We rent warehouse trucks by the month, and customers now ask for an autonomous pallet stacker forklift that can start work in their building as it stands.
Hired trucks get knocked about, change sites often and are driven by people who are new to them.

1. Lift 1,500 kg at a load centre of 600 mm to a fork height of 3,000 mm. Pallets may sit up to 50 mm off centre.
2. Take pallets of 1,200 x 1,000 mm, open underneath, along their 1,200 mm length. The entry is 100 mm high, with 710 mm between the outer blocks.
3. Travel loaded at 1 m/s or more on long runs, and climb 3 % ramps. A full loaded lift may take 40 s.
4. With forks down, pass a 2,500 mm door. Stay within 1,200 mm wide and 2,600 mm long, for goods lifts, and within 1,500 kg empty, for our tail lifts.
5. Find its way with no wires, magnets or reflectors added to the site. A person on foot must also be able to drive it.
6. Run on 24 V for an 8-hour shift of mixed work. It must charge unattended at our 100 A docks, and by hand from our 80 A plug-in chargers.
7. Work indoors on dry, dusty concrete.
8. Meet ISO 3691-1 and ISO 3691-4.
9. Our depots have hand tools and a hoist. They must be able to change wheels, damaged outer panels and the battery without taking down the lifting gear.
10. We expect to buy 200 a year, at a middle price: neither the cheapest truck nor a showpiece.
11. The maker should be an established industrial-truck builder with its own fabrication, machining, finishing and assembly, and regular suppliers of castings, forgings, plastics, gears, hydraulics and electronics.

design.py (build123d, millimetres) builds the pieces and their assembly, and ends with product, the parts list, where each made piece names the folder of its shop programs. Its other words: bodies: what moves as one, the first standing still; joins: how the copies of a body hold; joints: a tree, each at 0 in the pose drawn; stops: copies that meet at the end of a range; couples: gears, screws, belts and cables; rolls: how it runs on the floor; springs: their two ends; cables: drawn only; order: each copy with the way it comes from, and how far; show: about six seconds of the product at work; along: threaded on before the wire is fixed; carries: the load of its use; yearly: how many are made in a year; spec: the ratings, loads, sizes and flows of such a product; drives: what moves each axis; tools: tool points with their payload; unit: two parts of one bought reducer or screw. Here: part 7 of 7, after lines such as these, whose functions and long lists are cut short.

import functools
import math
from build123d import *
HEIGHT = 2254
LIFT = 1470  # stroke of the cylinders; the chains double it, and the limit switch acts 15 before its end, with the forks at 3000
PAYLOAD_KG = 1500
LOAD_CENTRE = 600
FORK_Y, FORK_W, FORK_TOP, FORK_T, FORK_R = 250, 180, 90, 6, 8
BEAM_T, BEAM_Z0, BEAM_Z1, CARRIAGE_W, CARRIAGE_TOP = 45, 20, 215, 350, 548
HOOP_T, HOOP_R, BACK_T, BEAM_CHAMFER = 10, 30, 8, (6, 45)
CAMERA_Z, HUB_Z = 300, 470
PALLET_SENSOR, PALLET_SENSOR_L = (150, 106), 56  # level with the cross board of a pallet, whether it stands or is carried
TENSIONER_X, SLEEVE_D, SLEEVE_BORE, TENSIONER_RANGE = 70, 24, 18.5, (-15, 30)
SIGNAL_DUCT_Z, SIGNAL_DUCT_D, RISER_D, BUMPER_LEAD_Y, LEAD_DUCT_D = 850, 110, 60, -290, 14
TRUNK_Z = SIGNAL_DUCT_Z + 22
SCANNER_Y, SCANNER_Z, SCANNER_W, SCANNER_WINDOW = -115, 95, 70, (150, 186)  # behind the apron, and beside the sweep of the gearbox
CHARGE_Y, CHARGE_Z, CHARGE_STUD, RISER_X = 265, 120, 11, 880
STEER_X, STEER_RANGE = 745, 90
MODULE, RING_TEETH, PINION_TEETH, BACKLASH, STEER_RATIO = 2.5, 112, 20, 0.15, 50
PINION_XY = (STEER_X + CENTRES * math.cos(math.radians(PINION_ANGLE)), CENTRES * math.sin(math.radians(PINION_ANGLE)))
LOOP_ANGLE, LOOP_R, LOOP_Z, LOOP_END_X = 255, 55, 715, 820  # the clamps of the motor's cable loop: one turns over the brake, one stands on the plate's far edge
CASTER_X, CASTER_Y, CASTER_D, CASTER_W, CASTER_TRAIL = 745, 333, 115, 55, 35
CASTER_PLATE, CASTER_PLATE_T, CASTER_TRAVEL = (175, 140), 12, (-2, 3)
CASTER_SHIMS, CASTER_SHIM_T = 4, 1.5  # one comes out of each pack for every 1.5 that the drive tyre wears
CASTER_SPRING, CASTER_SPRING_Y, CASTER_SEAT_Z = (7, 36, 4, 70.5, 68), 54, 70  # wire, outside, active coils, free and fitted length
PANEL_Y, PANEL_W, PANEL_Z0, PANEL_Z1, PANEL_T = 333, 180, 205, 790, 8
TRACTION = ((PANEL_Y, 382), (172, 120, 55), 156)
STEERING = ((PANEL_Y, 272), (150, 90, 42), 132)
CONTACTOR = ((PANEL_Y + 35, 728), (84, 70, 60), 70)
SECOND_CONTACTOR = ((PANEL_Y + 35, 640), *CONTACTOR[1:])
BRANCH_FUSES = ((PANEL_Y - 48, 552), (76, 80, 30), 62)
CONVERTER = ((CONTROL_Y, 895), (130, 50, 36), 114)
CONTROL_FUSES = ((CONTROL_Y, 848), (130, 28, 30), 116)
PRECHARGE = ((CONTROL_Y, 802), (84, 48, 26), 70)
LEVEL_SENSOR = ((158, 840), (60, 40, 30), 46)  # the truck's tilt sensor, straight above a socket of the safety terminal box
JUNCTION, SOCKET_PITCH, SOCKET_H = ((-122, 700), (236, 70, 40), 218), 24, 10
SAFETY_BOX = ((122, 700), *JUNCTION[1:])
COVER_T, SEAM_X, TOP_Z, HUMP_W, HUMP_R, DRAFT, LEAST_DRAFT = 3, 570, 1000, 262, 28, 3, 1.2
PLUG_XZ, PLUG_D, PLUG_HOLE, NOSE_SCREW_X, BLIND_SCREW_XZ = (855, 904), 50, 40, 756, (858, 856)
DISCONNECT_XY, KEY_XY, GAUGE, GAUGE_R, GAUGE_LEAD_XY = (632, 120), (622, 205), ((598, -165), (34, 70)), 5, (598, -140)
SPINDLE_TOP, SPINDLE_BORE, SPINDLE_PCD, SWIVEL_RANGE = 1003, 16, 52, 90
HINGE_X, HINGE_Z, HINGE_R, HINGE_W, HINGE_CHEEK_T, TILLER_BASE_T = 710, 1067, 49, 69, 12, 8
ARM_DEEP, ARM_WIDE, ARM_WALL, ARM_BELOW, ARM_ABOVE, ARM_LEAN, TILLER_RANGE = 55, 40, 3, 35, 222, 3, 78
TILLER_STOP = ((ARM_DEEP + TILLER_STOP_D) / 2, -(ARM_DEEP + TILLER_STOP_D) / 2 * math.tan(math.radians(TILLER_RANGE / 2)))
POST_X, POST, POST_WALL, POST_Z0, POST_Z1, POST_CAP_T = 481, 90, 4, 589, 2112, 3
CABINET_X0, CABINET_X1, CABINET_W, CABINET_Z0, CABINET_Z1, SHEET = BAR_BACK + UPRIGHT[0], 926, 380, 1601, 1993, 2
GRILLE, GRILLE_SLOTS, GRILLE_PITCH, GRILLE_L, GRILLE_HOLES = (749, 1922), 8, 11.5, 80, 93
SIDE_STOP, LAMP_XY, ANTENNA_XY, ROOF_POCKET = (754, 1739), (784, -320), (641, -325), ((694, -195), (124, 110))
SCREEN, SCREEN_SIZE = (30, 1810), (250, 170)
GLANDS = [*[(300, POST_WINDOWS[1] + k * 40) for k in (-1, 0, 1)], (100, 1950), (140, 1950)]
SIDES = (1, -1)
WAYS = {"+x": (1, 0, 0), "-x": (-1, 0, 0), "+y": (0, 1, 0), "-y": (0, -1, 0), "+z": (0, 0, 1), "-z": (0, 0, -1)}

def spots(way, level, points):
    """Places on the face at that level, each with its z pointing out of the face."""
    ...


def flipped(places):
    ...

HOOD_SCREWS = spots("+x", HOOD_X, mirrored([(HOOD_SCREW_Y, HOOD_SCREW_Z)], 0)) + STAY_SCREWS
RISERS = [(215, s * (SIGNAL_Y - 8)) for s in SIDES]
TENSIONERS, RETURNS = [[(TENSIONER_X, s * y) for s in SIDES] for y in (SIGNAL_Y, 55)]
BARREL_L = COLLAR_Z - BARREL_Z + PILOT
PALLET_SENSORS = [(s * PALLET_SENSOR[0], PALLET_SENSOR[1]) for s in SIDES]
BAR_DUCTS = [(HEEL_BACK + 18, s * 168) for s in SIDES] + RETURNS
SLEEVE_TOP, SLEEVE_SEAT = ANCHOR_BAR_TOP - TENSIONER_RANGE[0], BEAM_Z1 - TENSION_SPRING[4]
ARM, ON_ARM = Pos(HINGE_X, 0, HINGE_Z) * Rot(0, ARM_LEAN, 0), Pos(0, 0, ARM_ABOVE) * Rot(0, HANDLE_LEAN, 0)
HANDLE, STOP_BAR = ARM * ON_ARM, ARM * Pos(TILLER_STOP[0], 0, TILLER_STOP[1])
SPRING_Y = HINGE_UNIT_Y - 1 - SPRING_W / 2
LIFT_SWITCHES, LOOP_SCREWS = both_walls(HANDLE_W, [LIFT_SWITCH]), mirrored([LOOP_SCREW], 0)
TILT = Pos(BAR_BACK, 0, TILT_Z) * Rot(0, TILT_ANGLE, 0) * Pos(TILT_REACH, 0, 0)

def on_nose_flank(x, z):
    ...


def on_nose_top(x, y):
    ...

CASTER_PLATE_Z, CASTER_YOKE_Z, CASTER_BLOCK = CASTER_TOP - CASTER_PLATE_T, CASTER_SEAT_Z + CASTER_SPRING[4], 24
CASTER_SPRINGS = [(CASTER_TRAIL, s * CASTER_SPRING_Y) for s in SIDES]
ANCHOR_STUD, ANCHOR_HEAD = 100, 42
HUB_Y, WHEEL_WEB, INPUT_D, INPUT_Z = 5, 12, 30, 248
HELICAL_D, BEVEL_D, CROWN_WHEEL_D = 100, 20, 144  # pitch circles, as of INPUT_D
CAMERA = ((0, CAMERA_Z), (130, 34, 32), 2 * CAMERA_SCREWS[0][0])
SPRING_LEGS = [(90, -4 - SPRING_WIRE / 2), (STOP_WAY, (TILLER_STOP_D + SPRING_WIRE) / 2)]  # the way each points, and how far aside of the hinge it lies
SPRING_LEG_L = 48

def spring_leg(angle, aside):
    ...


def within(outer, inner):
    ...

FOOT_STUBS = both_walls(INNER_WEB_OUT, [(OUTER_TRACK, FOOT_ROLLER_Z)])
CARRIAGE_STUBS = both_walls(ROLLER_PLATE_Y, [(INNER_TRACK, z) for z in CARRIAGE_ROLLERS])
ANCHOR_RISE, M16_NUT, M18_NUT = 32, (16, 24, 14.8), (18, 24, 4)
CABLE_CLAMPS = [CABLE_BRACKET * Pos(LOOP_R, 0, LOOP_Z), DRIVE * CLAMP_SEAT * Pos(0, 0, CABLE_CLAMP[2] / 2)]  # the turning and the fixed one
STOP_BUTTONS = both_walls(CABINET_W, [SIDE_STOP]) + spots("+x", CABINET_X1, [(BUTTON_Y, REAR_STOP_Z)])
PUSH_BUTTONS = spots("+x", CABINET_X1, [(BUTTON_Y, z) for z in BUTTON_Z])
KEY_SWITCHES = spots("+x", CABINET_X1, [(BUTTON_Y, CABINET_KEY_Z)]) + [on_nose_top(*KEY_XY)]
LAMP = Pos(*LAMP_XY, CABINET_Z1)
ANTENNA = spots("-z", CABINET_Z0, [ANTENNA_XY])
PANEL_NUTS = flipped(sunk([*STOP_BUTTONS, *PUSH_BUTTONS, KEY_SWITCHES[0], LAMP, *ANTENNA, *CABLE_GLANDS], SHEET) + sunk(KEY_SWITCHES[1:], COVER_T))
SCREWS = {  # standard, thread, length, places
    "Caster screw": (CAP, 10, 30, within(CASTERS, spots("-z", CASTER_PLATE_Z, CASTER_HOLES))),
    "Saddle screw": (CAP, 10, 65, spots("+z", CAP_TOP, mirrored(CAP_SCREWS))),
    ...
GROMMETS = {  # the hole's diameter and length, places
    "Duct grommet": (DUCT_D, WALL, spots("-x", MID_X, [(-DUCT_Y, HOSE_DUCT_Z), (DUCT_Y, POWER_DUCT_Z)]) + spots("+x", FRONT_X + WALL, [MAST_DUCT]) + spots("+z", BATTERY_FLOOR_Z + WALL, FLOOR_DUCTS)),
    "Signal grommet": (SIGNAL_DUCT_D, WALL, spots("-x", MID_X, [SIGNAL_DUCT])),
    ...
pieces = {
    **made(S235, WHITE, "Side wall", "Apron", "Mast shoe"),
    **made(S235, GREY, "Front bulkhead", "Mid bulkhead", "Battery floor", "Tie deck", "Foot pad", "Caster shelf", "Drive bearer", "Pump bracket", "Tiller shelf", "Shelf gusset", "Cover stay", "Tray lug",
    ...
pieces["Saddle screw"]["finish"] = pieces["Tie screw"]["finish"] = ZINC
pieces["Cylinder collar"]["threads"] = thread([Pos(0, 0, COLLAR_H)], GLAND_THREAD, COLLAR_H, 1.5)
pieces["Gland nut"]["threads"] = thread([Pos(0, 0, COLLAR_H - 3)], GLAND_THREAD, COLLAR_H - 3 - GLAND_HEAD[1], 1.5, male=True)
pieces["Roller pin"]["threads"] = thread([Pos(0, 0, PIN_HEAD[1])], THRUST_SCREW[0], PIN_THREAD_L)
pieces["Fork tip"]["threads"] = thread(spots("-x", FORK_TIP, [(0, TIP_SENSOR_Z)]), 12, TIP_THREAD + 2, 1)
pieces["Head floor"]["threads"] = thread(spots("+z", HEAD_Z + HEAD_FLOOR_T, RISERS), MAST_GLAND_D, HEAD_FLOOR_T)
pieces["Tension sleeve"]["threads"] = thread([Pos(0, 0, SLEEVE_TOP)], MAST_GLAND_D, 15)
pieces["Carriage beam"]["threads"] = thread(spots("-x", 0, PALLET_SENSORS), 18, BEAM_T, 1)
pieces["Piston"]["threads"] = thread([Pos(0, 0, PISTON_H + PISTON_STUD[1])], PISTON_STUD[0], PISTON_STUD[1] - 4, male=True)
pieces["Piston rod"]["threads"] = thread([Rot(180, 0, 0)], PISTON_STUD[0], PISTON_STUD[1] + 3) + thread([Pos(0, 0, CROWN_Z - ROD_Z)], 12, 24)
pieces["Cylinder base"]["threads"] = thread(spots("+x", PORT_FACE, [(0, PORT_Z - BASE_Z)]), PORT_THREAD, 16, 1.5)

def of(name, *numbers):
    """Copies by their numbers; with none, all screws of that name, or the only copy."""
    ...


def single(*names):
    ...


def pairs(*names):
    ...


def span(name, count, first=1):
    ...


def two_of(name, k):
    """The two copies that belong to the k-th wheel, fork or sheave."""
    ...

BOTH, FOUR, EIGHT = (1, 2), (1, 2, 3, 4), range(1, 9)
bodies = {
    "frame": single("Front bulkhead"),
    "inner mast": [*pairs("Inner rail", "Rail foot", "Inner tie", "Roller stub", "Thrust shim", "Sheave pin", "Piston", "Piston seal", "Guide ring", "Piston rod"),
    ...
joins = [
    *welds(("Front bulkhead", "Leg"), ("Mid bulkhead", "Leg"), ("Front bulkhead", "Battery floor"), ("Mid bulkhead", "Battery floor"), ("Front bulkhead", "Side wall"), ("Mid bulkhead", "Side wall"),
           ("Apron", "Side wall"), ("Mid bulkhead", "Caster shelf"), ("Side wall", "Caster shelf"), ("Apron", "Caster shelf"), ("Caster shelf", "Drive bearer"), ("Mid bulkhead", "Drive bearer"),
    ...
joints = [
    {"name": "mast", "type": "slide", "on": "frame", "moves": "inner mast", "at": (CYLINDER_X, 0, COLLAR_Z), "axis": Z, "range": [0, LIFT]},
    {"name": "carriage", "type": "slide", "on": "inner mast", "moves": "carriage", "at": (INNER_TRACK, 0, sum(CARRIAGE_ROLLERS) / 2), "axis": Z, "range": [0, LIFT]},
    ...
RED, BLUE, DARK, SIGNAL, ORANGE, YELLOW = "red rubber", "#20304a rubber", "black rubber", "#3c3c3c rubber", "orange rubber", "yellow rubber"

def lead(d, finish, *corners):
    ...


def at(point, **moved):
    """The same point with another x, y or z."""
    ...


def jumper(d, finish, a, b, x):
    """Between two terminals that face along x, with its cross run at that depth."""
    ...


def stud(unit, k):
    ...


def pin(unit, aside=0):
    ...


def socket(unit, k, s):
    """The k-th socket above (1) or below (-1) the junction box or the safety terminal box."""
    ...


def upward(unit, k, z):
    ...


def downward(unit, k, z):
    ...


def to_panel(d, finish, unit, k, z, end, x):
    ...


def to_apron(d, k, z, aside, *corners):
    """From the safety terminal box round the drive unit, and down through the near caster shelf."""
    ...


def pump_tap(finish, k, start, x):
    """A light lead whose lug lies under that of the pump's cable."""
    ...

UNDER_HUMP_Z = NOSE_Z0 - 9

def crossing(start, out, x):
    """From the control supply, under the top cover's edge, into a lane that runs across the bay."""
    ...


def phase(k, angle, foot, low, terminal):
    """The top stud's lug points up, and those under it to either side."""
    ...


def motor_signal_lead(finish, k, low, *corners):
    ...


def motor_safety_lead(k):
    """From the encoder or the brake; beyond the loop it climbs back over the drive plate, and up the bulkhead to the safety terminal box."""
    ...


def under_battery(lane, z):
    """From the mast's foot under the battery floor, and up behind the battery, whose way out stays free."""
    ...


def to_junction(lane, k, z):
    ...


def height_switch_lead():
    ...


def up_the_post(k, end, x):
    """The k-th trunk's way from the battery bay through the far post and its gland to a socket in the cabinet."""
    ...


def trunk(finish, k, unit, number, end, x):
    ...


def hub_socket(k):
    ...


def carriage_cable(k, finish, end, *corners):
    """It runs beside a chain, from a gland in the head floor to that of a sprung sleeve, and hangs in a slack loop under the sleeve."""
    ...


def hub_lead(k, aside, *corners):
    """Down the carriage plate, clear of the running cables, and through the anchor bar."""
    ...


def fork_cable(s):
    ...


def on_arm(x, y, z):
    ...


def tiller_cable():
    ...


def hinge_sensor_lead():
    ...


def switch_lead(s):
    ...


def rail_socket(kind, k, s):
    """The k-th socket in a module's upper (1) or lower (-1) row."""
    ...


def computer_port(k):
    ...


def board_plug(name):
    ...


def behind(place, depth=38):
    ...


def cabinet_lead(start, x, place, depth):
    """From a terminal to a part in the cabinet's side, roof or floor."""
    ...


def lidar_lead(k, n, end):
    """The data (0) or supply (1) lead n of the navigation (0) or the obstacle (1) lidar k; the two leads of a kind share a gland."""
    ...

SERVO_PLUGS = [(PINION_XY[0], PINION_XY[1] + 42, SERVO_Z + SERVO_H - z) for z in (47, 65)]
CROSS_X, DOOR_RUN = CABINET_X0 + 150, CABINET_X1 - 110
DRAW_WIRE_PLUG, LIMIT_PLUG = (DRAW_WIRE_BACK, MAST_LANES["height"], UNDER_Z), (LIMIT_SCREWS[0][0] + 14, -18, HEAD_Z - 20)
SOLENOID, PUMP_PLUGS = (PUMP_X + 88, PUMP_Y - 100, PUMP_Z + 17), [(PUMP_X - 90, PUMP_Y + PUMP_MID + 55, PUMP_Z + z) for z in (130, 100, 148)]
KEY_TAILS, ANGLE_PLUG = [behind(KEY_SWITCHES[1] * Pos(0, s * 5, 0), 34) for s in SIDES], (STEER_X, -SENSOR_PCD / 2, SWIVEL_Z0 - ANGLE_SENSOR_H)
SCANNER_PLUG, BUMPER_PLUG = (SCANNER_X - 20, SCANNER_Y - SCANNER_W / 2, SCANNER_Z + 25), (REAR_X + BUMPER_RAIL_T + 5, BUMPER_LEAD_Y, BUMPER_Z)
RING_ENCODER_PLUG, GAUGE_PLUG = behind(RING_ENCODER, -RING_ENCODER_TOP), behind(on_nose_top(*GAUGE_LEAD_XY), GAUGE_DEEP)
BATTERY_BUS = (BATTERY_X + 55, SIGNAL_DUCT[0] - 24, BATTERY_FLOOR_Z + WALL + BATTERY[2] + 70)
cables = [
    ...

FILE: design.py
    lead(4, RED, stud(BRANCH_FUSES, 3), at(stud(BRANCH_FUSES, 3), x=632), (632, 248, 560), (622, 248, UNDER_HUMP_Z), at(KEY_TAILS[0], z=880), KEY_TAILS[0]),
    lead(4, RED, *crossing(stud(CONTROL_FUSES, 4), 626, 614), at(KEY_TAILS[1], x=614, z=UNDER_HUMP_Z), at(KEY_TAILS[1], z=880), KEY_TAILS[1]),
    jumper(4, RED, stud(CONTROL_FUSES, 1), stud(CONVERTER, 1), 630), pump_tap(DARK, 1, stud(CONVERTER, 0), 642),
    jumper(4, RED, stud(CONTROL_FUSES, 2), stud(PRECHARGE, 0), 624), pump_tap(RED, 0, stud(PRECHARGE, 1), 650),
    lead(4, RED, stud(CONTROL_FUSES, 0), at(stud(CONTROL_FUSES, 0), x=630), at(stud(CONTROL_FUSES, 0), x=630, z=735), at(PUMP_PLUGS[2], y=-256, z=700), at(PUMP_PLUGS[2], y=-256), PUMP_PLUGS[2]),
    lead(4, RED, *crossing(stud(CONTROL_FUSES, 3), 634, 621), (621, 60, UNDER_HUMP_Z), (612, 228, 660), (612, 230, 400), (660, 240, 370),
         at(pin(TRACTION, -17), x=660), pin(TRACTION, -17)),
    jumper(4, RED, pin(TRACTION, -11), pin(STEERING, -14), 654),
    *[lead(4, finish, stud(CONVERTER, k), at(stud(CONVERTER, k), x=x), (x, -HUMP_W - 15, UNDER_HUMP_Z), (x - 30, -HUMP_W + 20, z), *downward(JUNCTION, k - 1, z)[::-1])
      for finish, k, x, z in ((RED, 2, 668, 630), (DARK, 3, 660, 638))],
    # drives
    phase(0, 265, (104, -18, 626), 290, 0), phase(1, 95, (106, -20, 682), 290, 2), phase(2, 180, (102, -42, 682), 302, 1),
    motor_signal_lead(SIGNAL, 3, 310, at(pin(TRACTION, -4), x=LOOP_END_X + 10, z=310), at(pin(TRACTION, -4), x=STEER_X), pin(TRACTION, -4)),
    *[lead(d, finish, plug, at(plug, y=235), at(end, x=x, y=255), at(end, x=x), end) for d, finish, plug, end, x in (
        *[(6, ORANGE, at(SERVO_PLUGS[0], x=PINION_XY[0] + 7 * (k - 1)), stud(STEERING, k), 690 + 10 * k) for k in range(3)], (6, SIGNAL, SERVO_PLUGS[1], pin(STEERING, -4), 675))],
    lead(5, SIGNAL, SOLENOID, at(SOLENOID, z=PUMP_PLUGS[1][2]), at(PUMP_PLUGS[1], x=SOLENOID[0], y=-240), at(PUMP_PLUGS[1], y=-240), PUMP_PLUGS[1]),
    jumper(5, BLUE, pin(TRACTION, 3), pin(STEERING, 8), 658),
    # stop chain
    lead(5, YELLOW, *upward(SAFETY_BOX, 7, 768), (640, 236, 768), (640, PANEL_Y - 60, CONTACTOR[0][1]), at(pin(CONTACTOR), x=672, y=PANEL_Y - 20), at(pin(CONTACTOR), x=672), pin(CONTACTOR)),
    *[to_panel(5, YELLOW, SAFETY_BOX, *way) for way in ((7, 638, pin(SECOND_CONTACTOR), 664), (6, 630, pin(TRACTION, 17), 668))],
    lead(4, YELLOW, *crossing(pin(PRECHARGE), 618, 604), at(socket(SAFETY_BOX, 3, 1), x=604, y=75, z=UNDER_HUMP_Z), *upward(SAFETY_BOX, 3, UNDER_HUMP_Z)[::-1]),
    *[motor_safety_lead(k) for k in range(3)], lead(5, YELLOW, *downward(SAFETY_BOX, 2, 618), at(RING_ENCODER_PLUG, z=618), RING_ENCODER_PLUG),
    to_apron(6, 0, 636, 8, at(SCANNER_PLUG, y=SCANNER_Y - 80), SCANNER_PLUG), to_apron(5, 1, 627, -8, at(BUMPER_PLUG, x=RISER_X + 40), BUMPER_PLUG),
    hinge_sensor_lead(), height_switch_lead(), trunk(YELLOW, 2, SAFETY_BOX, 0, rail_socket("safety", 4, 1), CROSS_X + 5),
    lead(5, YELLOW, *upward(SAFETY_BOX, 5, LEVEL_SENSOR[0][1] - LEVEL_SENSOR[1][1] / 2 - SOCKET_H)),
    # junction box
    lead(5, BLUE, *downward(JUNCTION, 6, 584), at(socket(JUNCTION, 6, -1), y=238, z=584), (620, 238, 395), (666, 242, 380),
         at(pin(TRACTION, 10), x=666, z=375), at(pin(TRACTION, 10), x=666), pin(TRACTION, 10)),
    lead(5, BLUE, *downward(JUNCTION, 0, PUMP_PLUGS[0][2]), at(PUMP_PLUGS[0], y=-245), PUMP_PLUGS[0]),
    lead(5, BLUE, *upward(JUNCTION, 0, 790), (630, -206, 820), (630, GAUGE_PLUG[1], 880), at(GAUGE_PLUG, z=920), GAUGE_PLUG),
    lead(5, BLUE, *upward(JUNCTION, 1, 785), at(socket(JUNCTION, 1, 1), y=BATTERY_BUS[1], z=815), at(BATTERY_BUS, z=815), BATTERY_BUS),
    lead(6, SIGNAL, DRAW_WIRE_PLUG, *to_junction("height", 3, SIGNAL_DUCT_Z)[1:]),
    lead(5, SIGNAL, LIMIT_PLUG, at(LIMIT_PLUG, y=-36), at(LIMIT_PLUG, x=RISERS[0][0], y=-36), *to_junction("limit", 4, SIGNAL_DUCT_Z - 12)),
    lead(5, SIGNAL, *upward(JUNCTION, 6, 835), at(ANGLE_PLUG, z=835), ANGLE_PLUG), tiller_cable(), *[switch_lead(s) for s in SIDES],
    # carriage
    carriage_cable(0, BLUE, (BACK_T + CAMERA[1][2], 0, CAMERA_Z), *under_battery("camera", TRUNK_Z + 10.5), (POST_X, 80, TRUNK_Z + 10.5),
                   *up_the_post(0, rail_socket("switch", 1, -1), CROSS_X - 10)),
    carriage_cable(1, SIGNAL, hub_socket(2), *to_junction("sensors", 5, SIGNAL_DUCT_Z - 24)), *[fork_cable(s) for s in SIDES],
    *[hub_lead(2 + s, -3, (BAR_DUCTS[0][0], *place), (PALLET_SENSOR_L + 8, *place)) for s, place in zip(SIDES, PALLET_SENSORS)],
    # cabinet
    trunk(DARK, 1, JUNCTION, 2, rail_socket("terminals", 7, 1), CROSS_X - 40),
    *[lidar_lead(k, 0, rail_socket("switch", k, 1)) for k in (0, 1)], *[lidar_lead(k, 1, rail_socket("terminals", 4 - k, 1)) for k in (0, 1)],
    *[jumper(5, finish, a, b, x) for finish, a, b, x in (
        (SIGNAL, rail_socket("terminals", 0, 1), computer_port(3), CROSS_X - 32), (BLUE, computer_port(2), rail_socket("switch", 2, 1), CROSS_X - 40),
        (SIGNAL, rail_socket("terminals", 0, -1), rail_socket("switch", 3, -1), CROSS_X - 30), (BLUE, rail_socket("switch", 2, -1), rail_socket("wifi", 0, -1), CROSS_X - 20),
        (SIGNAL, rail_socket("terminals", 2, -1), rail_socket("wifi", 1, -1), CROSS_X + 30), (BLUE, rail_socket("safety", 4, -1), rail_socket("switch", 0, -1), CROSS_X + 30),
        (BLUE, rail_socket("terminals", 1, 1), computer_port(4), CROSS_X - 45), (SIGNAL, rail_socket("terminals", 6, 1), (CABINET_X1 - 34, SCREEN[0] + 60, SCREEN[1]), DOOR_RUN),
        (SIGNAL, rail_socket("terminals", 1, -1), rail_socket("safety", 5, -1), CROSS_X), (SIGNAL, rail_socket("terminals", 2, 1), board_plug("supply"), CROSS_X - 70),
        (BLUE, computer_port(1), board_plug("bus"), CROSS_X - 30), (BLUE, computer_port(0), (CABINET_X1 - 34, SCREEN[0] - 60, SCREEN[1]), DOOR_RUN))],
    *[jumper(4, SIGNAL, rail_socket("safety", k, s), behind(place, depth), DOOR_RUN + 10 * k) for k, s, place, depth in (
        (1, 1, STOP_BUTTONS[2], 38), (2, 1, PUSH_BUTTONS[0], 38), (3, 1, PUSH_BUTTONS[1], 38), (1, -1, KEY_SWITCHES[0], 34))],
    cabinet_lead(rail_socket("safety", 5, 1), CROSS_X + 20, STOP_BUTTONS[0], 38), cabinet_lead(rail_socket("safety", 0, 1), CROSS_X + 20, STOP_BUTTONS[1], 38),
    cabinet_lead(board_plug("lamps"), CROSS_X + 40, LAMP, 20), cabinet_lead(board_plug("sounder"), CROSS_X + 10, spots("-y", -CABINET_W, [GRILLE])[0], SHEET + 50),
    cabinet_lead(rail_socket("terminals", 5, 1), CROSS_X, spots("+y", CABINET_W, [GRILLE])[0], SHEET + 25),
    lead(4, SIGNAL, rail_socket("wifi", 2, -1), at(rail_socket("wifi", 2, -1), x=CROSS_X + 10), (CROSS_X + 10, ANTENNA_XY[1], CABINET_Z0 + 55), (*ANTENNA_XY, CABINET_Z0 + 55), behind(ANTENNA[0], 20)),
]


# ---------------------------------------------------------------- order of assembly
def put(names, way=None, travel=60):
    names = [names] if isinstance(names, str) else list(names)
    return {"put": names} if way is None else {"put": names, "from": WAYS.get(way, way), "travel": travel}


def each(names, way, travel=60):
    return [put(name, way, travel) for name in names]


def out_of(place):
    return tuple(round(v, 6) + 0 for v in place.z_axis.direction)


def fitted(name, places, travel=40, first=1):
    """Copies that come in along the z of their places; those that come the same way make one step."""
    steps = {}
    for k, place in enumerate(places, first):
        steps.setdefault(out_of(place), []).append(f"{name}-{k}")
    return [put(names, way, travel) for way, names in steps.items()]


def screwed(name, *numbers, brought=(), deep=0):
    """Brought: the moves that take them on out of the truck, once they are clear of their holes; deep: how far down a well they sit."""
    _, _, length, places = SCREWS[name]
    steps = [step for k in numbers for step in fitted(name, places[k - 1:k], length + 2, k)] if numbers else fitted(name, places, length + deep + 2)
    return [{"put": s["put"], "path": [tuple(s["travel"] * v for v in s["from"]), *brought]} for s in steps] if brought else steps


def lined(name, *numbers):
    _, grip, places = GROMMETS[name]
    return [step for k in numbers or range(1, len(places) + 1) for step in fitted(name, places[k - 1:k], grip + 8, k)]


def from_outside(name, travel=60):
    return [put(f"{name}-1", "+y", travel), put(f"{name}-2", "-y", travel)]


def from_both_ends(names, k, travel=30):
    """The k-th pair of each name, from +y and from -y; several names are the parts of one unit."""
    return [put([f"{name}-{n}" for name in names], way, travel) for n, way in ((2 * k - 1, "+y"), (2 * k, "-y"))]


def group(name, *steps):
    return {"group": name, "steps": list(steps)}


def bearing(name):
    return [f"{name} inner ring", f"{name} outer ring"]


def roller(k):
    return [f"{name}-{k}" for name in bearing("Mast roller")]

def panel_nuts(*numbers):
    return [step for k in numbers for step in fitted("Panel nut", PANEL_NUTS[k - 1:k], 42 if k < len(PANEL_NUTS) else 36, k)]


def anchored(*numbers):
    return [put(of("Anchor nut", *numbers), "+z", 20), put(of("Chain anchor", *numbers), "+z", ANCHOR_STUD - ANCHOR_RISE + 18),
            put(of("Anchor nut", *[k + 4 for k in numbers]), "-z", 60), put(of("Anchor lock nut", *numbers), "-z", 45)]


def load_wheel_steps(n):
    far, near = from_both_ends(bearing("Wheel bearing"), n)
    return group(f"load wheel {n}", put(f"Load wheel-{n}"), near, put(f"Wheel spacer-{n}", "+y", 70), far, put(f"Wheel axle-{n}", "+y", 100), *from_both_ends(["Wheel shim"], n))


def rocker_steps(k):
    wheels = (2 * k - 1, 2 * k)
    return [*[load_wheel_steps(n) for n in wheels],
            group(f"rocker {k}", put(f"Rocker plate-{2 * k}"), *[put(f"@load wheel {n}", "+y", 30) for n in wheels], put(f"Rocker plate-{2 * k - 1}", "+y", 30),
                  put(span("Axle pin", 4, 4 * k - 3), "-z", 40), *from_both_ends(["Rocker bush"], k, 15)),
            put(f"@rocker {k}", "+z", 80), put(f"Rocker pin-{k}", "+y", 145), put(two_of("Rocker keeper", k), "-x", 20)]


def cylinder_steps(k):
    return [group(f"ram {k}", put(f"Piston-{k}"), put(f"Piston seal-{k}", "-z", 20), put(f"Guide ring-{k}", "+z", 50), put(f"Piston rod-{k}", "+z", 30)),
            group(f"gland {k}", put(f"Cylinder gland-{k}"), put(f"Rod wiper-{k}", "+z", 15)),
            group(f"cylinder {k}", put(f"Cylinder barrel-{k}"), put(f"Cylinder base-{k}", "-z", 20), put(f"Cylinder collar-{k}", "+z", 50), put(f"@ram {k}", "+z", BARREL_L),
                  put(f"@gland {k}", "+z", 280), put(f"Gland nut-{k}", "+z", 170))]


def sheave_steps(k):
    return [group(f"sheave {k}", put(f"Sheave-{k}"), *from_both_ends(bearing("Sheave bearing"), k)), put(f"@sheave {k}", "-z", 120), put(two_of("Sheave shim", k), "-z", 60),
            put(f"Sheave pin-{k}", "-y" if k == 1 else "+y", 90), *from_both_ends(["Pin shim"], k, 8), *from_both_ends(["Sheave circlip"], k, 8)]


def top_roller_steps(k):
    way, other = ("+y", "-y") if k == 1 else ("-y", "+y")
    return [group(f"roller pin {k}", put(f"Roller pin-{k}"), put(f"Thrust pad-{k}", other, 12)), put(roller(k), "+z", 90), put(f"@roller pin {k}", way, 75), put(f"Keeper screw-{k}", "+z", 30),
            put(f"Thrust screw-{k}", way, 70), put(f"Thrust nut-{k}", way, 15)]


order = [
    # chassis
    put(pairs("Leg")), *from_outside("Mast shoe"), put(pairs("Saddle"), "+z"), put("Front bulkhead-1", "+z", 120), put("Mid bulkhead-1", "+x"), put("Battery floor-1", "+z", 820),
    put(pairs("Tie deck"), "+z", 230), put(span("Tie nut", 4), "+x", 15),
    *[group(f"side wall {k}", put(f"Side wall-{k}"), put(f"Foot pad-{k}", way)) for k, way in zip(BOTH, ("-y", "+y"))],
    put("@side wall 1", "+y"), put("@side wall 2", "-y"),
    *[step for k in BOTH for step in from_both_ends(["Leg cheek"], k)],
    put(pairs("Caster shelf"), "+x", 400), put(pairs("Drive bearer"), "+x", 400), put("Apron-1", "+x", 180), put("Pump bracket-1", "+x", 250), put("Tiller shelf-1", "+x", 260),
    put(pairs("Shelf gusset", "Cover stay"), "+x", 260), put(pairs("Tray lug"), "+x", 120),
    # wheels
    *rocker_steps(1), *rocker_steps(2), *each(span("Caster shim", 2 * CASTER_SHIMS), "-z", 160),
    *[put([*[f"Caster {name}-{k}" for name in ("plate", "fork", "axle", "wheel")], *two_of("Caster spring", k)], "-z", 150) for k in BOTH], *screwed("Caster screw"),
    # power unit and drive unit
    group("power unit", put(single("Valve block", "Oil tank", "Pump motor")), *screwed("Tank screw"), put("Hose tee-1", "-x", 20)),
    {"put": ["@power unit"], "path": [(0, 0, 90), (420, 0, 0)]}, *screwed("Pump screw"),
    group("steering gear motor", put(single("Steering gearbox", "Steering shaft", "Steering stator", "Steering rotor")), put("Pinion key-1", "+x", 15)),
    group("drive unit", put(single("Gearbox housing", "Gearbox input", "Gearbox layshaft", "Gearbox output")), put("Drive wheel-1", "-y", 170), *screwed("Wheel screw"), put("Ring gear-1", "+z"),
          put(single(*bearing("Slewing bearing")), "+z"), put(single("Traction stator", "Traction rotor"), "+z", 100), *screwed("Motor screw"),
          put("Drive plate-1", "+z", 300), *screwed("Slew screw"), put(pairs("Steering stop pin"), "+z", 30), put("Steering stop lever-1", "+z", 30), *screwed("Lever screw"),
          put(single("Brake", "Brake disc"), "+z", 80), *screwed("Brake screw", 1), put(single("Traction encoder", "Encoder disc"), "+z", 30), *screwed("Encoder screw"),
          put("@steering gear motor", "+z", 90), put(single("Steering encoder", "Measuring pinion"), "+z", 75), *screwed("Gearhead screw"),
          put("Pinion-1", "-z", 44), put("Pinion washer-1", "-z", 10), *screwed("Pinion screw")),
    {"put": ["@drive unit"], "path": [(0, 0, 290), (420, 0, 0)]}, *screwed("Drive plate screw"),
    # mast
    *[group(f"trunnion {k}", put(f"Trunnion pad-{k}"), step) for k, step in zip(BOTH, from_outside("Trunnion"))],
    group("outer mast", put(pairs("Outer rail")), put(pairs("Roller block"), "+z"), *from_outside("Rail strip"), put("@trunnion 1", "+y"), put("@trunnion 2", "-y"),
          put(single("Mast foot", "Mast tie", "Head floor"), "+x", 100), put("Head bracket-1", "+x", 250), put(span("Guard post", 4), "+x"), put(pairs("Tie lug"), "+x"), put("Switch bracket-1", "+x")),
    *cylinder_steps(1), *cylinder_steps(2),
    group("inner mast", put(pairs("Inner rail")), put(pairs("Rail foot"), "-z"), *from_outside("Roller stub"), put(pairs("Inner tie"), "+x"), put("Limit flag-1", "+x"), put("Crown-1", "+z"),
          put(span("Sheave cheek", 4), "-z"), put(roller(3), "+y"), put(roller(4), "-y"), *fitted("Thrust shim", FOOT_STUBS, 15), *fitted("Thrust pad", FOOT_STUBS, 15, 3),
          *sheave_steps(1), *sheave_steps(2)),
    *[group(f"fork tip {k}", put(f"Fork tip-{k}"), put(f"Fork tip sensor-{k}", "-x", 60)) for k in BOTH],
    group("carriage", put("Carriage beam-1"), put("Carriage plate-1", "+z"), put("Carriage hoop-1", "-x"), put(pairs("Roller plate"), "+x"), put("Anchor bar-1", "+x", 150),
          *fitted("Roller stub", CARRIAGE_STUBS, 20, 3), put(span("Fork heel", 4), "-z", 160), put(span("Fork stiffener", 4), "-x"), put(pairs("Fork"), "+z", 70), put(pairs("Fork nose"), "-x"),
          *[put(roller(k), "+y" if k < 7 else "-y", 30) for k in range(5, 9)], *fitted("Thrust shim", CARRIAGE_STUBS, 15, 3), *fitted("Thrust pad", CARRIAGE_STUBS, 15, 5),
          *[put(f"@fork tip {k}", "-x") for k in BOTH], *screwed("Tip screw"), put(pairs("Pallet sensor"), "-x", 70), put(pairs("Sensor nut"), "+x", 25),
          put(single("Pallet camera", "Sensor hub"), "+x"), *screwed("Carriage screw"), *anchored(3, 4), *lined("Bar grommet"), put("Wire clip-1", "-z", 15),
          put(pairs("Tension spring"), "-z", 80), put(pairs("Tension sleeve"), "-z", 120), put(of("Mast gland", 3, 4), "+z", 20)),
    group("height switch", put("Height safety switch-1"), put("Switch nut-2", "+x", 35)),
    group("mast", put("@outer mast"), put("@height switch", "+x", 40), put("Switch nut-1", "-x", 30),
          *anchored(1, 2), put(pairs("Mast gland"), "+z", 20), put(pairs("Cylinder clamp"), "-z", 20), *screwed("Clamp screw"),
          *[put(f"@cylinder {k}", "+z", 1935) for k in BOTH], put(pairs("Foot keeper"), "-x", 30), put(pairs("Hose fitting"), "+x", 30),
          put("Lift limit switch-1", "-z"), *screwed("Limit switch screw"), put("@inner mast", "+z", 1935), *screwed("Rod screw"), *top_roller_steps(1), *top_roller_steps(2),
          put("@carriage", "-z", 480), {"put": ["Draw wire encoder-1"], "path": [(-36, 0, 0), (0, 0, -200)]}, *screwed("Draw wire screw"), *from_outside("Trunnion shim", 45),
          {"put": ["Mast guard-1"], "path": [(6, 0, 0), (0, 0, -80), (150, 0, 0)]}, put(span("Guard washer", 4), "+x", 8), *screwed("Guard screw")),
    {"put": ["@mast"], "path": [(0, 0, 60), (-60, 0, 0), (0, 0, 1000)]}, *from_outside("Saddle cap", 150),
    *screwed("Saddle screw", 1, 2, brought=[(0, 150, 0)]), *screwed("Saddle screw", 3, 4, brought=[(0, -150, 0)]), *screwed("Tie screw"),
    # electrics in the body
    *lined("Duct grommet"), *lined("Signal grommet"), *lined("Port grommet"), *lined("Riser grommet"), *lined("Lead grommet", 1),
    group("controller plate", put("Controller plate-1"), put(single("Traction controller", "Steering controller", "Negative busbar", "Main fuse", "Pump fuse", "Branch fuses"), "+x"),
          put(pairs("Line contactor") + single("Charging contactor"), "+x"), *screwed("Controller screw")),
    {"put": ["@controller plate"], "path": [(20, 0, 0), (0, 0, 80), (400, 0, 0)]}, *screwed("Panel screw", deep=10, brought=[(0, 0, 70), (400, 0, 0)]),
    *[{"put": [box], "path": [(45, 0, 0), (0, s * 60, 0), (400, 0, 0)]} for box, s in zip(single("Junction box", "Safety terminal box"), SIDES)], *screwed("Junction screw"),
    put(single("Converter", "Control fuses", "Precharge relay", "Tilt sensor"), "+x"), *screwed("Control screw"), put("Charging socket-1", "-x", 80), *screwed("Inlet screw"),
    put("Disconnect switch-1", "-z", 80), *screwed("Disconnect screw"), put("Safety scanner-1", "-z", 165), *screwed("Scanner screw"),
    group("charging plate", put(["Charging block-1", *pairs("Charging contact")]), put(pairs("Charging nut"), "-x", 30)), put("@charging plate", "+x"), *screwed("Charging screw"),
    put("Cable bracket-1", "+z", 40), *screwed("Brake screw", 2, 3), *fitted("Cable clamp", CABLE_CLAMPS), *fitted("Cable clamp", CABLE_CLAMPS, first=3), *screwed("Cable clamp screw"),
    group("tiller swivel", put("Swivel housing-1"), put(of("Swivel stop pin", 1, 2), "+z", 20), put([f"{name}-1" for name in bearing("Swivel bearing")], "+z", 20),
          put([f"{name}-2" for name in bearing("Swivel bearing")], "-z", 20), put("Drag ring-1", "+z", 20), put("Tiller spindle-1", "+z", 100), put("Swivel stop pin-3", "-x", 20), put("Spindle circlip-1", "-z", 25),
          put(single("Tiller angle sensor", "Angle sensor rotor"), "-z", 25), *screwed("Angle sensor screw")),
    put("@tiller swivel", "+z", 80), *screwed("Swivel screw"),
    put("Battery plug-1", "-x", 30), *screwed("Plug screw"),
    # gantry and cabinet
    group("backplate", put("Backplate-1"), put(span("Board standoff", 4) + pairs("Computer nut", "Rail nut"), "-x", 15), put("Signal board-1", "+x", 20), *screwed("Board screw"), put("Navigation computer-1", "+x"),
          *screwed("Computer screw"), put("DIN rail-1", "+x"), *screwed("Rail screw"), *each(single("Ethernet switch", "Safety controller"), "-y", 220),
          *each(single("Wireless client", "Terminal row"), "+y", 240)),
    group("cabinet", put("Cabinet shell-1"), put("Cabinet floor-1", "-z"), put("Cabinet roof-1", "+z"), put(span("Backplate standoff", 4), "-x", 20), put("Roof pocket-1", "+z"),
          *fitted("Emergency stop button", STOP_BUTTONS[:2], 45), put(single("Stack light base", "Green lamp", "Amber lamp", "Red lamp"), "+z"), put("Antenna-1", "-z"),
          put(span("Cable gland", len(GLANDS)), "-x"), *panel_nuts(1, 2, *range(7, len(PANEL_NUTS))), put(single("Sounder", "Cabinet fan"), "+x", 240), *screwed("Grille screw"),
          put("@backplate", "+x", 340), *screwed("Backplate screw")),
    group("door", put("Cabinet door-1"), put(pairs("Door strip"), "-x"), put(["Emergency stop button-3", *pairs("Push button"), "Key switch-1", "Touchscreen-1"], "+x"),
          *panel_nuts(3, 4, 5, 6), *screwed("Screen screw")),
    group("obstacle lidar", put("Sensor bracket-1"), put("Obstacle lidar-1", out_of(flipped([TILT])[0]), 30), *screwed("Obstacle lidar screw")),
    group("gantry", put(single("Top bar", "Middle bar", "Low bar")), *from_outside("Post"), put(of("Post cap", 1, 3), "+z"), put(of("Post cap", 2, 4), "-z"), put(pairs("Foot plate"), "-z", 100),
          put(pairs("Upright"), "+x"), put("Lidar plate-1", "+z"), *lined("Lead grommet", 2, 3), put("Window grommet-1", "-y", 15), put("Plinth-1", "+z"), *screwed("Plinth screw", brought=[(0, 0, 50)]),
          put("Navigation lidar-1", "+z"), *screwed("Lidar screw", brought=[(0, 0, 50)]), put("Plinth cap-1", "+z", 100), *screwed("Plinth cap screw"),
          put("@obstacle lidar", "+x", 100), *screwed("Bracket screw"), put("@cabinet", "+x"), *screwed("Cabinet screw"), put("@door", "+x", 90), *screwed("Door screw")),
    put("@gantry", "+z", 1450), put(pairs("Foot shim"), "-z", 160), *screwed("Foot screw"), *lined("Post grommet"),
    # battery, covers, tiller and bumper
    {"put": ["Battery-1"], "path": [(0, 0, 760), (0, -900, 0)]}, *screwed("Battery screw", brought=[(0, 0, 820)]),
    put(single("Far shoulder", "Near shoulder"), "+z", 90),
    {"put": ["Battery lid-1"], "path": [(0, 0, 130), (780, 0, 0)]}, put(span("Cover washer", 6, 5), "-x", 8), *screwed("Cover screw", *range(5, 11)),
    put(single("Far tray", "Near tray"), "+z"), *screwed("Tray screw", brought=[(0, 0, 100)]),
    group("top cover", put("Top cover-1"), *fitted("Blanking plug", on_nose_flank(*PLUG_XZ), 20), *screwed("Blanking screw"),
          *fitted("Blanking nut", flipped(on_nose_flank(*BLIND_SCREW_XZ)), 15), *fitted("Flush key switch", KEY_SWITCHES[1:], 45), *panel_nuts(len(PANEL_NUTS)),
          *fitted("Battery gauge", [on_nose_top(*GAUGE[0])], 25)),
    put("@top cover", "+z", 240), *screwed("Top cover screw"), put("Emergency stop knob-1", "+z", 20),
    group("tiller base", put("Tiller base-1"), *from_outside("Tiller cheek"), put("Tiller stop-1", "-y", 2 * HINGE_W + 5)),
    put("@tiller base", "+z"), *screwed("Tiller base screw"),
    group("tiller head", put("Head rear shell-1"), *each(single("Tiller stem", "Throttle unit", "Head front shell"), tuple(-HANDLE.x_axis.direction), 120),
          *screwed("Shell screw", deep=70), *screwed("Grip screw", deep=12), *fitted("Lift switch", within([HANDLE], LIFT_SWITCHES), 22)),
    group("tiller", put("Tiller arm-1"), put("Tiller hub-1", "+y"), *from_outside("Pivot bush", 25), put("Spring pin-1", "+y", 70), *from_outside("Tiller spring", 28),
          put(single("Tiller damper", "Damper rotor"), "+y", 15), put(single("Hinge angle sensor", "Hinge sensor rotor"), "-y", 15), put("@tiller head", out_of(ARM), 80), *screwed("Arm screw")),
    {"put": ["@tiller"], "path": [tuple(Vector(on_arm(0, 0, 0)) - Vector(on_arm(TILLER_STOP[0] / 2, 0, TILLER_STOP[1] / 2))), (-110, 0, 0), (0, 0, -10), (0, -720, 0)]}, put("Pivot pin-1", "-y", 118), *from_outside("Pivot cap", 10), *screwed("Pivot screw"),
    put("Rear cover-1", "+x", 440), *fitted("Cover washer", HOOD_SCREWS, 8), *screwed("Cover screw", *FOUR),
    put("Bumper rail-1", "+x", 740), *screwed("Bumper screw"), put("Bumper edge-1", "+x", 760),
]

product = {
    "name": "Autonomous pallet stacker forklift",
    "yearly": 200,
    "pieces": pieces,
    "bodies": bodies,
    "joins": joins,
    "joints": joints,
    "stops": [
        {"joint": "mast", "at": 0, "between": ["Piston-1", "Cylinder base-1"]},
        {"joint": "mast", "at": LIFT, "between": ["Piston-1", "Cylinder gland-1"]},
        {"joint": "carriage", "at": LIFT, "between": ["Roller plate-1", "Crown-1"]},
        *[{"joint": f"caster travel {k}", "at": end, "between": [f"Caster axle-{k}", f"Caster fork-{k}"]} for k in BOTH for end in CASTER_TRAVEL],
        *[{"joint": f"tensioner {k}", "at": end, "between": [copy, "Anchor bar-1"]} for k in BOTH for end, copy in zip(TENSIONER_RANGE, (f"Mast gland-{k + 2}", f"Tension sleeve-{k}"))],
        {"joint": "tiller", "at": 0, "between": ["Tiller arm-1", "Tiller stop-1"]},
        {"joint": "tiller", "at": TILLER_RANGE, "between": ["Tiller arm-1", "Tiller stop-1"]},
        {"joint": "tiller swivel", "at": SWIVEL_RANGE, "between": ["Swivel stop pin-3", "Swivel stop pin-2"]},
        {"joint": "tiller swivel", "at": -SWIVEL_RANGE, "between": ["Swivel stop pin-3", "Swivel stop pin-1"]},
    ],
    "couples": [
        {"follows": "carriage", "drive": "mast", "ratio": 1, "cable": True},  # by two leaf chains
        {"follows": "layshaft", "drive": "drive wheel", "ratio": CROWN_WHEEL_D / BEVEL_D, "between": ["Gearbox layshaft-1", "Gearbox output-1"], "unit": True},
        {"follows": "traction rotor", "drive": "layshaft", "ratio": -HELICAL_D / INPUT_D, "between": ["Gearbox input-1", "Gearbox layshaft-1"], "unit": True},
        {"follows": "pinion", "drive": "steering", "ratio": -RING_TEETH / PINION_TEETH, "between": ["Pinion-1", "Ring gear-1"]},
        {"follows": "measuring pinion", "drive": "steering", "ratio": -RING_TEETH / PINION_TEETH, "between": ["Measuring pinion-1", "Ring gear-1"]},
        {"follows": "steering rotor", "drive": "pinion", "ratio": STEER_RATIO, "between": ["Steering rotor-1", "Steering shaft-1"], "unit": True},
    ],
    "drives": [
        {"joint": "drive wheel", "by": ["Traction stator-1", "Traction rotor-1"], "rated": 135, "peak": 400, "speed": 600, "brake": True},
        {"joint": "steering", "by": ["Steering stator-1", "Steering rotor-1"], "rated": 200, "peak": 400, "speed": 60},
        {"joint": "mast", "by": ["Cylinder barrel-1", "Piston-1"], "rated": 38000, "peak": 40000, "speed": 46},
    ],
    "tools": [{"on": "Fork-1", "at": (-LOAD_CENTRE, FORK_Y, FORK_TOP), "payload_kg": PAYLOAD_KG / 2}, {"on": "Fork-2", "at": (-LOAD_CENTRE, -FORK_Y, FORK_TOP), "payload_kg": PAYLOAD_KG / 2}],
    "rolls": {"along": (-1, 0, 0), "driven_by": "drive wheel",
              "wheels": [["drive wheel", "Drive wheel-1"], *[[f"load wheel {k}", f"Load wheel-{k}"] for k in FOUR], *[[f"caster wheel {k}", f"Caster wheel-{k}"] for k in BOTH]]},
    "springs": [
        *[{"copy": f"Tiller spring-{k}", **{end: [body, tuple((ARM * Pos(0, s * SPRING_Y, 0) * spring_leg(*leg) * Pos(SPRING_LEG_L - 3, 0, 0)).position)]
                                            for end, body, leg in (("from", "tiller swivel", SPRING_LEGS[1]), ("to", "tiller", SPRING_LEGS[0]))}} for k, s in zip(BOTH, SIDES)],
        *[{"copy": copy, "from": [f"caster {k}", (CASTER_X + x, s * CASTER_Y + y, CASTER_YOKE_Z)], "to": [f"caster travel {k}", (CASTER_X + x, s * CASTER_Y + y, CASTER_SEAT_Z)]}
          for k, s in zip(BOTH, SIDES) for copy, (x, y) in zip(two_of("Caster spring", k), CASTER_SPRINGS)],
        *[{"copy": f"Tension spring-{k}", "from": ["carriage", (*place, BEAM_Z1)], "to": [f"tensioner {k}", (*place, SLEEVE_SEAT)]} for k, place in zip(BOTH, TENSIONERS)],
    ],
    "cables": cables,
    "order": order,
    "show": [
        {"move": {"drive wheel": -400}, "seconds": 1.2},
        {"move": {"mast": LIFT}, "seconds": 2},
        {"move": {"mast": 100}, "seconds": 1.5},
        {"move": {"drive wheel": 0}, "seconds": 1},
        {"move": {"steering": 60, "tiller": 45, "tiller swivel": 40}, "seconds": 0.8},
        {"move": {"steering": 0, "tiller": 0, "tiller swivel": 0, "mast": 0}, "seconds": 0.8},
    ],
    "carries": [{"on": pairs("Fork"), "newtons": round(PAYLOAD_KG * 9.81)}],
    "spec": {"size": [2350, 1080, HEIGHT], "grams": 1100000, "volts": 24, "watts": 4900, "run_hours": 8,
             "loads": [{"in": "Cylinder barrel-1", "bar": 160}]},
}
